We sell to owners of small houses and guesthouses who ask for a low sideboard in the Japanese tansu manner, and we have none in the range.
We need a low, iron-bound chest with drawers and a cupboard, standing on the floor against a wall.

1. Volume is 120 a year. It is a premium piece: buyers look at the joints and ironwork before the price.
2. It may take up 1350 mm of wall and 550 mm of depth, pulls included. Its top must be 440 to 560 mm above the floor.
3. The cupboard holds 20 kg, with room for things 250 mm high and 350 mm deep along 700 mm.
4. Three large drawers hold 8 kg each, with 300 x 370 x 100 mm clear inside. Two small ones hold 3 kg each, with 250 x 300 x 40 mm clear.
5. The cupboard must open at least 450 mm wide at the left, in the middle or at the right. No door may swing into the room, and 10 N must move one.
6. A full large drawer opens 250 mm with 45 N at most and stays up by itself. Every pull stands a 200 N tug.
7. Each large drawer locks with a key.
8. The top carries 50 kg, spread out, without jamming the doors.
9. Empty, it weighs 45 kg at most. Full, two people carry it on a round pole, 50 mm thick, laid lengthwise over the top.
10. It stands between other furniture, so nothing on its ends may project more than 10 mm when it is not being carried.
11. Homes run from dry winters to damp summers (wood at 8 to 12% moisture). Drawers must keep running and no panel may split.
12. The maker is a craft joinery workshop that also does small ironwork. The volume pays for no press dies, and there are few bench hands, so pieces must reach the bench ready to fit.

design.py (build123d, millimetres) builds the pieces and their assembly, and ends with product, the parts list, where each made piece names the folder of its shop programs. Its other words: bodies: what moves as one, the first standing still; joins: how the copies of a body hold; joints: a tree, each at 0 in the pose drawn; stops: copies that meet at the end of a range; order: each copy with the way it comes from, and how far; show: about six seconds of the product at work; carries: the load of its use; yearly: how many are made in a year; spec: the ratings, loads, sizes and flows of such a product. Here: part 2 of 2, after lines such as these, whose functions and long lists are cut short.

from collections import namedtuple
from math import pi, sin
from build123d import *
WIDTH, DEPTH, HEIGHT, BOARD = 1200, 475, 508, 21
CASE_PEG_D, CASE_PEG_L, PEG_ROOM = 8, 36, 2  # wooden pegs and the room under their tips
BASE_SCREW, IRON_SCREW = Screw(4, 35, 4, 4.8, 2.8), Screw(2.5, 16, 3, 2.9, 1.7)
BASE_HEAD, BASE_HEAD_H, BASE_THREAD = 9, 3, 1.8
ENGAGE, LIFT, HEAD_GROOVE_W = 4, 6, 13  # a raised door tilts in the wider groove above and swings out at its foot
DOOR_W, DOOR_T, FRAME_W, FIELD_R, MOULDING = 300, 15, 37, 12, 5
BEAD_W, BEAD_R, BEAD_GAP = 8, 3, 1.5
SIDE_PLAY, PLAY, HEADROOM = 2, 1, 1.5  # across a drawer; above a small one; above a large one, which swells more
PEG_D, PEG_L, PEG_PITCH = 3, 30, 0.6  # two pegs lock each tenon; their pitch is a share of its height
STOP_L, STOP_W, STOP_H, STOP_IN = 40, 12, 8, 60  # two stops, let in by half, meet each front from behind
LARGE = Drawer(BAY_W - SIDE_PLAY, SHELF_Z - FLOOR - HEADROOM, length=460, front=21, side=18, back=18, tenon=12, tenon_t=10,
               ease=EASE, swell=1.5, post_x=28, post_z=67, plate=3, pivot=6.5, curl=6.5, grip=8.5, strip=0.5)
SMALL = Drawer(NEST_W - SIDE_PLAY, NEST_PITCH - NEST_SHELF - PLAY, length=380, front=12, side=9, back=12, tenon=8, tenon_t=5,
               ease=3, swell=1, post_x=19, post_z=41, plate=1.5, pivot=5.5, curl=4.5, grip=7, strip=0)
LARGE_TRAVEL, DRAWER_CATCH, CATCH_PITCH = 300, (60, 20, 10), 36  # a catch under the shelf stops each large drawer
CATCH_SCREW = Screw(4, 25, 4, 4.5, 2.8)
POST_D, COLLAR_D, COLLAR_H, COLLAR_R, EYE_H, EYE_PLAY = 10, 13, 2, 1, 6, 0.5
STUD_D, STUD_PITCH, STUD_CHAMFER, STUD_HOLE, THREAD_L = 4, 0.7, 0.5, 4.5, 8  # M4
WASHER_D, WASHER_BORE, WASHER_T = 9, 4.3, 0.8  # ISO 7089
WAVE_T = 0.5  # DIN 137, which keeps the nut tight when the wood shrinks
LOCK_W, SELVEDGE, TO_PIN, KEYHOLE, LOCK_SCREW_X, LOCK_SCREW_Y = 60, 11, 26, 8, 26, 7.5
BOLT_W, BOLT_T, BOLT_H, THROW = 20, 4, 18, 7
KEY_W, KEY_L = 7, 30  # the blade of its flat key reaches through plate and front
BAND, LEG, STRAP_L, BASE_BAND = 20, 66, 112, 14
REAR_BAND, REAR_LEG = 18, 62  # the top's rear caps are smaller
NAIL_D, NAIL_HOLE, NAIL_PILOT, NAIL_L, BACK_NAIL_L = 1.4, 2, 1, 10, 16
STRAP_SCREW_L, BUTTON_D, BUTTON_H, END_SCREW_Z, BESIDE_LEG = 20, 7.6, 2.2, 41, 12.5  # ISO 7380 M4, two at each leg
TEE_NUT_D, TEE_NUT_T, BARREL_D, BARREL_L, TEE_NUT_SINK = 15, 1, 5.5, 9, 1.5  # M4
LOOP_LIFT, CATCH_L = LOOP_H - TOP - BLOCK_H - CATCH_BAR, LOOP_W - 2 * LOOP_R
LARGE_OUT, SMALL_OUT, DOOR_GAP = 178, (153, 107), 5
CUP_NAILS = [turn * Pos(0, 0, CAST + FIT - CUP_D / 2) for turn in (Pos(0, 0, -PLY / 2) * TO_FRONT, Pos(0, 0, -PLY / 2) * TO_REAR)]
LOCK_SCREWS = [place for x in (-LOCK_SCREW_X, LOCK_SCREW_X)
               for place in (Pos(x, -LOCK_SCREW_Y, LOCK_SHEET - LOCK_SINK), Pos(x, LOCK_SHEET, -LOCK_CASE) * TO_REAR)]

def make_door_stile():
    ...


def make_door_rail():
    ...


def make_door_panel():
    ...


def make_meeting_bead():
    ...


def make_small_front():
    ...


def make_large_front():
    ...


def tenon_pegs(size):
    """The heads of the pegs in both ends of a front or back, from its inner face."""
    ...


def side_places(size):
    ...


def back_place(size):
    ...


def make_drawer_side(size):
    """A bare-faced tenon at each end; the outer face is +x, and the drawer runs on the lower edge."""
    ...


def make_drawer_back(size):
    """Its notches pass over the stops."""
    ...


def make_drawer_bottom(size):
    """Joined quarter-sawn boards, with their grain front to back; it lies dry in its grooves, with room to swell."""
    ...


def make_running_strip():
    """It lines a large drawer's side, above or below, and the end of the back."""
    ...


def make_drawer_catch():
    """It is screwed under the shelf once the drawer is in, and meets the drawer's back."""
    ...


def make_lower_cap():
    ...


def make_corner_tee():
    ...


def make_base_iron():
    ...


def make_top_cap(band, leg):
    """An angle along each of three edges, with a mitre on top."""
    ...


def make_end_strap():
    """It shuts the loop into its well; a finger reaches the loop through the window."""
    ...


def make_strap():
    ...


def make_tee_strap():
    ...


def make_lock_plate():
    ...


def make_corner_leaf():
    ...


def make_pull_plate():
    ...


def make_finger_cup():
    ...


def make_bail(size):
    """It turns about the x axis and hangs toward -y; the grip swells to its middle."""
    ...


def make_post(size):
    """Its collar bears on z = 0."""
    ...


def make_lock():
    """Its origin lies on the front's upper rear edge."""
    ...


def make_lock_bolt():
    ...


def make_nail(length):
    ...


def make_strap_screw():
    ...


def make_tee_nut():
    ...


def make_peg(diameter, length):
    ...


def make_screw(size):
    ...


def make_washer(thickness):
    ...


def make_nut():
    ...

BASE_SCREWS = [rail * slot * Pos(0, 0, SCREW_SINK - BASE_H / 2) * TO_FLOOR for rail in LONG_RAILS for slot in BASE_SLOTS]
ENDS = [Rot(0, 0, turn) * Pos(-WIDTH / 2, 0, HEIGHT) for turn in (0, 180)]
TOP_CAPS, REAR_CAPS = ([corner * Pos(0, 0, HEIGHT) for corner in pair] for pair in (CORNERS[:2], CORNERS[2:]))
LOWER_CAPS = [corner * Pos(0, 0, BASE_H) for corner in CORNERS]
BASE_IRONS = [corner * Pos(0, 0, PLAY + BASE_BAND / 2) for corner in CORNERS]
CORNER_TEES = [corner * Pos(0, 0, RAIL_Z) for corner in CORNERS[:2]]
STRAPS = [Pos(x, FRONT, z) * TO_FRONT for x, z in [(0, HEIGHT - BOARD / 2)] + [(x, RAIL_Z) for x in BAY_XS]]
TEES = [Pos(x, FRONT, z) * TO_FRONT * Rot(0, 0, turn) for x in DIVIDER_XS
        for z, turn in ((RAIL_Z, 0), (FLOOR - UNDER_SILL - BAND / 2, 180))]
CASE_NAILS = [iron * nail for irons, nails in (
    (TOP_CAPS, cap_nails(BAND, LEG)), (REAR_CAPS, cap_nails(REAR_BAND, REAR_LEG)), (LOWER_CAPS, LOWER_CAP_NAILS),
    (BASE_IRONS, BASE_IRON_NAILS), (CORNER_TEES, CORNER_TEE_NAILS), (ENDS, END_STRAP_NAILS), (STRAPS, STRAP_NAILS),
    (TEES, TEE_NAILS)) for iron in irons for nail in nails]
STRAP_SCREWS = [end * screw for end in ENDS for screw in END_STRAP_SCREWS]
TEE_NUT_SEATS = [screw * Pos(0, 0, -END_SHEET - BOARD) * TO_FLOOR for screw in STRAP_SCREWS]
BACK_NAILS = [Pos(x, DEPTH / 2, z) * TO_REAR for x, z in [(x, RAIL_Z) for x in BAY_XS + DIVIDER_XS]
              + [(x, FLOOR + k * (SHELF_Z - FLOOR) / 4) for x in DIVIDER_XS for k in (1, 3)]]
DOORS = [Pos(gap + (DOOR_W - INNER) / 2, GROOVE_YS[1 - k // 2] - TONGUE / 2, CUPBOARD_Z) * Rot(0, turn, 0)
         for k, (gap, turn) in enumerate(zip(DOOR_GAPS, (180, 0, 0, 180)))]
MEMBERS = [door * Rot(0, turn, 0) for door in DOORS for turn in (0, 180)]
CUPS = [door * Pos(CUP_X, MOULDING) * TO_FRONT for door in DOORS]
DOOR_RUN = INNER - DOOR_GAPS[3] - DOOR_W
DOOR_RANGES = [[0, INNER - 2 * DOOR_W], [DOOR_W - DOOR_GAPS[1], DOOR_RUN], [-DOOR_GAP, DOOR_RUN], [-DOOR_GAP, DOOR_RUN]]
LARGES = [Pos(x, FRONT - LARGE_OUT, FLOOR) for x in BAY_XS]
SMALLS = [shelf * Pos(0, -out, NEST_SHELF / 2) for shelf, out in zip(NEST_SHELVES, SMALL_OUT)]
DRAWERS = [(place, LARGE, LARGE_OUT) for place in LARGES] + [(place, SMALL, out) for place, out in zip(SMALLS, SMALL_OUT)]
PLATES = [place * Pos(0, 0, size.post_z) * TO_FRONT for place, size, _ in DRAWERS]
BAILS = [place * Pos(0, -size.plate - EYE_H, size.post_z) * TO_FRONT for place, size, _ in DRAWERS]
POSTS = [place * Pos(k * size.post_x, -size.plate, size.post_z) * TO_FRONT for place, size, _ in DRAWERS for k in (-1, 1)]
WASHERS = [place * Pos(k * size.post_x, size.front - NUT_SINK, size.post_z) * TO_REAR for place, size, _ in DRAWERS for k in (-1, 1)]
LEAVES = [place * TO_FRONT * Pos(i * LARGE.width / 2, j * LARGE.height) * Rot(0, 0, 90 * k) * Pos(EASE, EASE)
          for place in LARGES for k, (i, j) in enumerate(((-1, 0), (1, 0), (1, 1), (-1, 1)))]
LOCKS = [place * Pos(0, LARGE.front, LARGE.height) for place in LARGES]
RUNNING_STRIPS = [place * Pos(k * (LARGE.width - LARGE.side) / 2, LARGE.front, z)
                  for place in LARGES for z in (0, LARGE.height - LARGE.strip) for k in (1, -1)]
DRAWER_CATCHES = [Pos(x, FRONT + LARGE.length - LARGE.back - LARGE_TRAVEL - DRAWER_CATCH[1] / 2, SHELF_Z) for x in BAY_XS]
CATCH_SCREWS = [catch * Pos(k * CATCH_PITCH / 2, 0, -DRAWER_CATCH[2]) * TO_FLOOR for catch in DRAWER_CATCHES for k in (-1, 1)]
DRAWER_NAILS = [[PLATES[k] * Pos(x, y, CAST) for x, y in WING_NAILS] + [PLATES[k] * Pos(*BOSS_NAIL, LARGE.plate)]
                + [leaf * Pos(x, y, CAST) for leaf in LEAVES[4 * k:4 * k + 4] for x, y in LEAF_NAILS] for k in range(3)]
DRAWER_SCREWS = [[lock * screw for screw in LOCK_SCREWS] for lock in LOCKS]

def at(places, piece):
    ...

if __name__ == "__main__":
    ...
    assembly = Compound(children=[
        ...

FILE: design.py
        *at(TOP_CAPS, make_top_cap(BAND, LEG)),  # Top cap
        *at(REAR_CAPS, make_top_cap(REAR_BAND, REAR_LEG)),  # Rear cap
        *at(LOWER_CAPS, make_lower_cap()),  # Lower cap

        *at(BASE_IRONS, make_base_iron()),  # Base iron
        *at(CORNER_TEES, make_corner_tee()),  # Corner tee
        *at(ENDS, make_end_strap()),  # End strap
        *at(STRAP_SCREWS, make_strap_screw()),  # Strap screw
        *at([seat * Pos(0, 0, -TEE_NUT_SINK) for seat in TEE_NUT_SEATS], make_tee_nut()),  # Tee nut
        *at(STRAPS, make_strap()),  # Strap
        *at(TEES, make_tee_strap()),  # Tee strap
        *at(CASE_NAILS, make_nail(NAIL_L)),  # Case nail
        *at(BACK_NAILS, make_nail(BACK_NAIL_L)),  # Back nail
        *at(MEMBERS, make_door_stile()),  # Door stile
        *at(MEMBERS, make_door_rail()),  # Door rail
        *at([door * Pos(0, MOULDING) for door in DOORS], make_door_panel()),  # Door panel
        DOORS[3] * Pos((DOOR_W + BEAD_W) / 2, -BEAD_R, LIFT / 2) * make_meeting_bead(),  # Meeting bead-1
        *at(CUPS, make_finger_cup()),  # Finger cup
        *at([cup * nail for cup in CUPS for nail in CUP_NAILS], make_nail(NAIL_L)),  # Cup nail
        *at(LARGES, make_large_front()),  # Large front
        *at([place * side for place in LARGES for side in side_places(LARGE)], make_drawer_side(LARGE)),  # Large side
        *at([place * back_place(LARGE) for place in LARGES], make_drawer_back(LARGE)),  # Large back
        *at(LARGES, make_drawer_bottom(LARGE)),  # Large bottom
        *at(RUNNING_STRIPS, make_running_strip()),  # Running strip
        *at(DRAWER_CATCHES, make_drawer_catch()),  # Drawer catch
        *at(CATCH_SCREWS, make_screw(CATCH_SCREW)),  # Catch screw
        *at(SMALLS, make_small_front()),  # Small front
        *at([place * side for place in SMALLS for side in side_places(SMALL)], make_drawer_side(SMALL)),  # Small side
        *at([place * back_place(SMALL) for place in SMALLS], make_drawer_back(SMALL)),  # Small back
        *at(SMALLS, make_drawer_bottom(SMALL)),  # Small bottom
        *at([place * Pos(0, size.front) * peg for place, size, _ in DRAWERS for peg in tenon_pegs(size)], make_peg(PEG_D, PEG_L)),  # Front peg
        *at([place * back_place(size) * Pos(0, size.back) * peg for place, size, _ in DRAWERS for peg in tenon_pegs(size)],
            make_peg(PEG_D, PEG_L)),  # Back peg
        *at(PLATES[:3], make_lock_plate()),  # Lock plate
        *at(PLATES[3:], make_pull_plate()),  # Pull plate
        *at(LEAVES, make_corner_leaf()),  # Corner ornament
        *at(LOCKS, make_lock()),  # Lock
        *at(LOCKS, make_lock_bolt()),  # Lock bolt
        *at(sum(DRAWER_SCREWS, []), make_screw(IRON_SCREW)),  # Lock screw
        *at(sum(DRAWER_NAILS, []), make_nail(NAIL_L)),  # Drawer nail
        *at(BAILS[:3], make_bail(LARGE)),  # Large bail
        *at(BAILS[3:], make_bail(SMALL)),  # Small bail
        *at(POSTS[:6], make_post(LARGE)),  # Large post
        *at(POSTS[6:], make_post(SMALL)),  # Small post
        *at(WASHERS, make_washer(WASHER_T)),  # Washer
        *at([place * Pos(0, 0, WASHER_T) for place in WASHERS], make_washer(WAVE_T)),  # Wave washer
        *at([place * Pos(0, 0, WASHER_T + WAVE_T) for place in WASHERS], make_nut()),  # Nut
    ])


# Product

ABOVE, BELOW, LEFT, RIGHT, AHEAD, ASTERN = (0, 0, 1), (0, 0, -1), (-1, 0, 0), (1, 0, 0), (0, -1, 0), (0, 1, 0)
bodies, joins, joints, stops = {"case": []}, [], [], []


def lot(piece, count=1, k=0):
    """The names of the k-th lot of so many copies."""
    return [f"{piece}-{k * count + n + 1}" for n in range(count)]


def put(copies, way, travel=50):
    return {"put": copies, "from": way, "travel": travel}

def glue(these, those):
    joins.extend([a, b, "glue"] for a in these for b in those)


def driving(names, places, travel=STRAP_SCREW_L + PLAY):
    """One step for each face that takes nails or screws."""
    faces = {}
    for name, place in zip(names, places):
        faces.setdefault(tuple(round(v) for v in place.z_axis.direction), []).append(name)
    return [put(copies, way, travel) for way, copies in faces.items()]


def slide(name, on, place, axis, travel, **more):
    joints.append({"name": name, "type": "slide", "on": on, "moves": name,
                   "at": tuple(place.position), "axis": axis, "range": travel, **more})


def drawer(k):
    """Bodies, joins and joints of one drawer; gives its steps."""
    (place, size, out), name = DRAWERS[k], f"drawer {k + 1}"
    kind, n = ("Large", k) if size is LARGE else ("Small", k - len(LARGES))
    front, back, bottom, bail = (lot(f"{kind} {piece}", 1, n) for piece in ("front", "back", "bottom", "bail"))
    sides, posts = lot(f"{kind} side", 2, n), lot(f"{kind} post", 2, n)  # the right side comes first
    steps = [{"put": front}, put(sides, ASTERN), put(bottom, ASTERN, size.length), put(back, ASTERN)]
    glue(front + back, sides)
    for side, way, j in zip(sides, (RIGHT, LEFT), (1, 0)):
        front_pegs, back_pegs = lot("Front peg", 2, 2 * k + j), lot("Back peg", 2, 2 * k + 1 - j)
        steps.append(put(front_pegs + back_pegs, way))
        glue(front_pegs, front + [side])
        glue(back_pegs, back + [side])
    if size is LARGE:
        strips = lot("Running strip", 4, k)  # two below, then two above; the right one comes first
        steps += [put(strips[:2], BELOW), put(strips[2:], ABOVE)]
        for j, side in enumerate(sides):
            glue(strips[j::2], [side] + back)
        lock = lot("Lock", 1, k) + lot("Lock bolt", 1, k)
        steps += [put(lock, ABOVE), *driving(lot("Lock screw", len(LOCK_SCREWS), k), DRAWER_SCREWS[k]),
                  put(lot("Lock plate", 1, k) + lot("Corner ornament", 4, k), AHEAD),
                  *driving(lot("Drawer nail", len(DRAWER_NAILS[k]), k), DRAWER_NAILS[k])]
        bodies[f"lock {k + 1}"] = lock[1:]
    else:
        steps.append(put(lot("Pull plate", 1, n), AHEAD))
    nuts = [put(lot(piece, 2, k), ASTERN) for piece in ("Washer", "Wave washer", "Nut")]
    bodies[name] = posts + [copy for step in steps + nuts for copy in step["put"] if "bolt" not in copy]
    bodies[f"bail {k + 1}"] = bail
    if size is LARGE:
        slide(name, "case", place, AHEAD, [-out, LARGE_TRAVEL - out])
        stops.append({"joint": name, "at": LARGE_TRAVEL - out, "between": back + lot("Drawer catch", 1, k)})
    else:
        slide(name, "case", place, AHEAD, [-out, size.length - out], comes_out=True)
    stops.append({"joint": name, "at": -out, "between": front + lot("Drawer stop", 1, 2 * k)})
    joints.append({"name": f"bail {k + 1}", "type": "hinge", "on": name, "moves": f"bail {k + 1}",
                   "at": tuple(BAILS[k].position), "axis": LEFT, "slack": True})
    if size is LARGE:  # a key throws the bolt, with the drawer open too; the key isn't drawn
        slide(f"lock {k + 1}", name, LOCKS[k], ABOVE, [0, THROW], after={name: -out}, holds_by=lock)
    pull = {"group": f"pull {k + 1}", "steps": [{"put": bail}, put(posts[:1], RIGHT, POST_D + 1), put(posts[1:], LEFT, POST_D + 1)]}
    return [{"group": name, "steps": steps + [pull, put([f"@pull {k + 1}"], AHEAD)] + nuts}, put([f"@{name}"], ABOVE if size is LARGE else AHEAD, size.length)]


def door(k):
    """Body, joins and joint of one door; gives its steps."""
    name, sign = f"door {k + 1}", round(DOORS[k].x_axis.direction.X)
    stiles, rails = lot("Door stile", 2, k)[::sign], lot("Door rail", 2, k)[::sign]  # right, left; upper, lower
    panel, cup = lot("Door panel", 1, k), lot("Finger cup", 1, k)
    steps = [{"put": panel}, put(rails[:1], ABOVE), put(rails[1:], BELOW), put(stiles[:1], RIGHT), put(stiles[1:], LEFT),
             put(cup, AHEAD), *driving(lot("Cup nail", 2, k), [CUPS[k] * nail for nail in CUP_NAILS], NAIL_L + PLAY)]
    glue(stiles, rails)
    glue(cup, panel)
    if k == 3:
        steps.append(put(lot("Meeting bead"), LEFT))
        glue(lot("Meeting bead"), stiles[1:])
    bodies[name] = [copy for step in steps for copy in step["put"]]
    mate, stop = (k - 1, [stiles[0], "Right end-1"]) if k % 2 else (k + 1, [stiles[1], "Left end-1"])
    clear = {"drawer 4": -SMALL_OUT[0], "drawer 5": -SMALL_OUT[1], f"door {mate + 1}": DOOR_RANGES[mate][mate % 2]}
    slide(name, "case", DOORS[k], RIGHT, DOOR_RANGES[k], lifts_off=True, after=clear)
    stops.append({"joint": name, "at": DOOR_RANGES[k][k % 2], "between": stop})
    return [{"group": name, "steps": steps}, put([f"@{name}"], ABOVE)]


for k, (loop, end) in enumerate(zip(lot("Carrying loop", 2), ["Left end-1", "Right end-1"])):
    bodies[f"loop {k + 1}"] = [loop]
    slide(f"loop {k + 1}", "case", ENDS[k], ABOVE, [0, LOOP_LIFT], holds_by="hand")
    stops += [{"joint": f"loop {k + 1}", "at": lift, "between": [loop, stop]} for lift, stop in ((0, end), (LOOP_LIFT, f"Loop catch-{k + 1}"))]

glue(["Left end-1", "Right end-1"], ["Top-1", "Bottom-1", "Sill-1", "Shelf-1", "Track-1", "Back-1"])
glue(["Track-1"], ["Shelf-1"])
glue(["Sill-1"], ["Bottom-1", "Long rail-2"] + lot("Drawer stop", 6))
glue(["Back-1"], ["Top-1", "Bottom-1"])
glue(lot("Muntin", 2), ["Sill-1", "Track-1"])
glue(lot("Divider", 4), ["Bottom-1", "Shelf-1"])
glue(["Divider-1"], ["Muntin-1", "Divider-2"])
glue(["Divider-3"], ["Muntin-2", "Divider-4"])
glue(lot("Partition", 2), ["Top-1", "Shelf-1"] + lot("Nest shelf", 3))
glue(lot("Long rail", 2), lot("Short rail", 2))
glue(lot("Case peg", 8, 0), ["Bottom-1"])

glue(lot("Case peg", 8, 1), ["Top-1"])
glue(lot("Case peg", 4, 0) + lot("Case peg", 4, 2), ["Left end-1"])
glue(lot("Case peg", 4, 1) + lot("Case peg", 4, 3), ["Right end-1"])
glue(lot("Drawer stop", 2, 3), ["Nest shelf-1"])
glue(lot("Drawer stop", 2, 4), ["Nest shelf-2"])

order = [
    {"put": ["Bottom-1"]}, put(["Sill-1"], AHEAD), put(lot("Drawer stop", 6) + lot("Muntin", 2), ABOVE),
    put(lot("Divider", 4)[::2], ABOVE), put(lot("Divider", 4)[1::2], ABOVE),
    # The large drawers really slide into the finished case, and their catches are then screwed on through them
    *[step for k in range(len(LARGES)) for step in drawer(k)],
    put(["Track-1"], ABOVE),
    {"group": "shelf", "steps": [{"put": ["Shelf-1"]}, put(lot("Drawer catch", len(DRAWER_CATCHES)), BELOW),
                                 put(lot("Catch screw", len(CATCH_SCREWS)), BELOW)]},
    put(["@shelf"], ABOVE),
    {"group": "nest", "steps": [{"put": ["Partition-1"]}, put(lot("Nest shelf", 3), RIGHT), put(lot("Drawer stop", 10)[6:], ABOVE, STOP_H),
                                put(["Partition-2"], RIGHT)]},
    put(["@nest"], ABOVE),
    # The doors really go into the finished case: head up into its groove, foot swung in and let down
    *[step for k in range(len(DOORS)) for step in door(k)],
    {"group": "left end", "steps": [{"put": ["Left end-1"]}, put(lot("Tee nut", 4, 0), RIGHT)]}, put(["@left end"], LEFT),
    {"group": "right end", "steps": [{"put": ["Right end-1"]}, put(lot("Tee nut", 4, 1), LEFT)]}, put(["@right end"], RIGHT),
    put(lot("Case peg", 8, 0), BELOW), put(lot("Case peg", 8, 1), ABOVE), put(["Top-1"], ABOVE),
    put(["Back-1"], ASTERN), put(lot("Back nail", len(BACK_NAILS)), ASTERN),
    {"group": "base", "steps": [{"put": lot("Long rail", 2)}, put(lot("Short rail", 2), ABOVE)]},
    put(["@base"], BELOW), put(lot("Base screw", len(BASE_SCREWS)), BELOW),
    *[put(lot(piece, 1, k), way) for k, way in enumerate((LEFT, RIGHT)) for piece in ("Loop catch", "Carrying loop", "End strap")],
    *driving(lot("Strap screw", len(STRAP_SCREWS)), STRAP_SCREWS),
    put(lot("Top cap", 2) + lot("Rear cap", 2), ABOVE, 2 * LEG),
    put(lot("Lower cap", 2) + lot("Base iron", 2) + lot("Corner tee", 2) + lot("Strap", 4) + lot("Tee strap", 4), AHEAD, 2 * LEG),
    put(lot("Lower cap", 2, 1) + lot("Base iron", 2, 1), ASTERN, 2 * LEG),
    *driving(lot("Case nail", len(CASE_NAILS)), CASE_NAILS),  # each iron is really nailed as it goes on
    *[step for k in range(len(LARGES), len(DRAWERS)) for step in drawer(k)],
]

LACQUER, IRON = "#1f0f0b paint", "blackened steel"
MADE = {
    ("cherry", "#25282b paint"): ["Top"],
    ("cherry", "#35130c paint"): ["Track"],
    ("cherry", LACQUER): ["Sill", "Muntin", "Long rail", "Short rail", "Door stile", "Door rail", "Meeting bead", "Large front", "Small front"],
    ("cherry", "cherry"): ["Drawer stop", "Drawer catch"],
    ("cedar", LACQUER): ["Left end", "Right end", "Bottom", "Partition", "Nest shelf"],
    ("plywood", LACQUER): ["Door panel"],
    ("cedar", "pine"): ["Shelf", "Divider", "Large side", "Large back", "Small side", "Small back"],
    ("cedar", "oak"): ["Large bottom", "Small bottom"],
    ("plywood", "pine"): ["Back"],
    ("steel DC01", IRON): ["Top cap", "Rear cap", "Lower cap", "Base iron", "Corner tee", "End strap", "Strap", "Tee strap"],
    ("structural steel S355", IRON): ["Carrying loop", "Loop catch"],
    ("cast steel", IRON): ["Lock plate", "Pull plate", "Corner ornament", "Finger cup", "Large bail", "Small bail"],
    ("free-cutting steel 11SMnPb30", IRON): ["Large post", "Small post"],
}
NAIL = {"bought": f"round-head nail {NAIL_D} x {NAIL_L}", "material": "steel", "finish": IRON}
PEG = {"bought": f"wooden dowel {PEG_D} x {PEG_L}", "material": "beech", "finish": "beech"}
LOCK = {"bought": f"half-mortise drawer lock {LOCK_W} mm with flat key {KEY_W} x {KEY_L}", "material": "steel", "finish": IRON}
DRAWERS_SHUT = {f"drawer {k + 1}": -out for k, (_, _, out) in enumerate(DRAWERS)}
DOORS_SHUT = {"door 2": DOOR_RUN, **dict.fromkeys(["door 3", "door 4"], (DOOR_RUN - DOOR_GAP) / 2)}
LOCKED = {f"lock {k + 1}": THROW for k in range(len(LOCKS))}
LOOPS_UP = {f"loop {k + 1}": LOOP_LIFT for k in range(len(ENDS))}
BAILS_UP = {f"bail {k + 1}": 80 for k in range(len(BAILS))}

product = {
    "name": "Low tansu chest with sliding doors and drawers",
    "yearly": 120,
    "pieces": {
        **{name: {"folder": name.lower().replace(" ", "_"), "material": material, "finish": finish}
           for (material, finish), names in MADE.items() for name in names},
        "Case nail": NAIL, "Drawer nail": NAIL, "Cup nail": NAIL, "Back nail": {**NAIL, "bought": f"round-head nail {NAIL_D} x {BACK_NAIL_L}"},
        "Front peg": {**PEG, "finish": LACQUER}, "Back peg": PEG, "Case peg": {**PEG, "bought": f"wooden dowel {CASE_PEG_D} x {CASE_PEG_L}"},
        "Lock": LOCK, "Lock bolt": LOCK, "Lock screw": {"bought": f"WOOD {IRON_SCREW.d}x{IRON_SCREW.length}", "finish": IRON},
        "Catch screw": {"bought": f"WOOD {CATCH_SCREW.d}x{CATCH_SCREW.length}", "finish": IRON},
        "Running strip": {"bought": f"self-adhesive polyethylene strip {LARGE.side} x {LARGE.strip}", "material": "polyethylene",
                          "finish": "#e8e6dc paint"},
        "Base screw": {"bought": f"round-head wood screw {BASE_SCREW.d} x {BASE_SCREW.length}", "material": "steel", "finish": "zinc steel",
                       "threads": [{"male": True, "d": BASE_SCREW.d, "pitch": -BASE_THREAD, "from": [0, 0, 0], "to": [0, 0, -BASE_SCREW.length]}]},
        "Strap screw": {"bought": f"ISO7380 M{STUD_D}x{STRAP_SCREW_L}", "finish": IRON},
        "Tee nut": {"bought": f"pronged T-nut M{STUD_D} x {BARREL_L}", "material": "steel", "finish": IRON,
                    "threads": [{"male": False, "d": STUD_D, "pitch": STUD_PITCH, "from": [0, 0, TEE_NUT_T], "to": [0, 0, TEE_NUT_T - BARREL_L]}]},
        **{name: {"bought": f"{standard} M{STUD_D}", "finish": IRON}
           for name, standard in (("Washer", "ISO7089"), ("Wave washer", "DIN137"), ("Nut", "ISO4032"))},
    },
    "bodies": bodies, "joins": joins, "joints": joints, "stops": stops, "order": order,
    "show": [
        {"move": DRAWERS_SHUT, "seconds": 1.1},
        {"move": DOORS_SHUT | LOCKED, "seconds": 1.2},
        {"move": LOOPS_UP, "seconds": 0.7},
        {"move": dict.fromkeys(DOORS_SHUT | LOCKED | LOOPS_UP, 0), "seconds": 1.2},
        {"move": BAILS_UP, "seconds": 0.5},
        {"move": dict.fromkeys(DRAWERS_SHUT, 0), "seconds": 1.1},
        {"move": dict.fromkeys(BAILS_UP, 0), "seconds": 0.4},
    ],
    "carries": [{"on": ["Top-1"], "newtons": 500}, {"on": ["Shelf-1"], "newtons": 200},
                *[{"on": [copy], "newtons": 80} for copy in lot("Large bottom", 3)],
                *[{"on": [copy], "newtons": 30} for copy in lot("Small bottom", 2)]],
    "spec": {"size": [WIDTH, None, HEIGHT],
             # A bail really swings into line with the pull, and a loop rises to its catch before it carries
             "loads": [*[{"on": copy, "newtons": 200, "way": AHEAD} for copy in ("Large bail-1", "Small bail-1")],
                       {"on": "Carrying loop-1", "newtons": 460, "way": ABOVE}]},
}
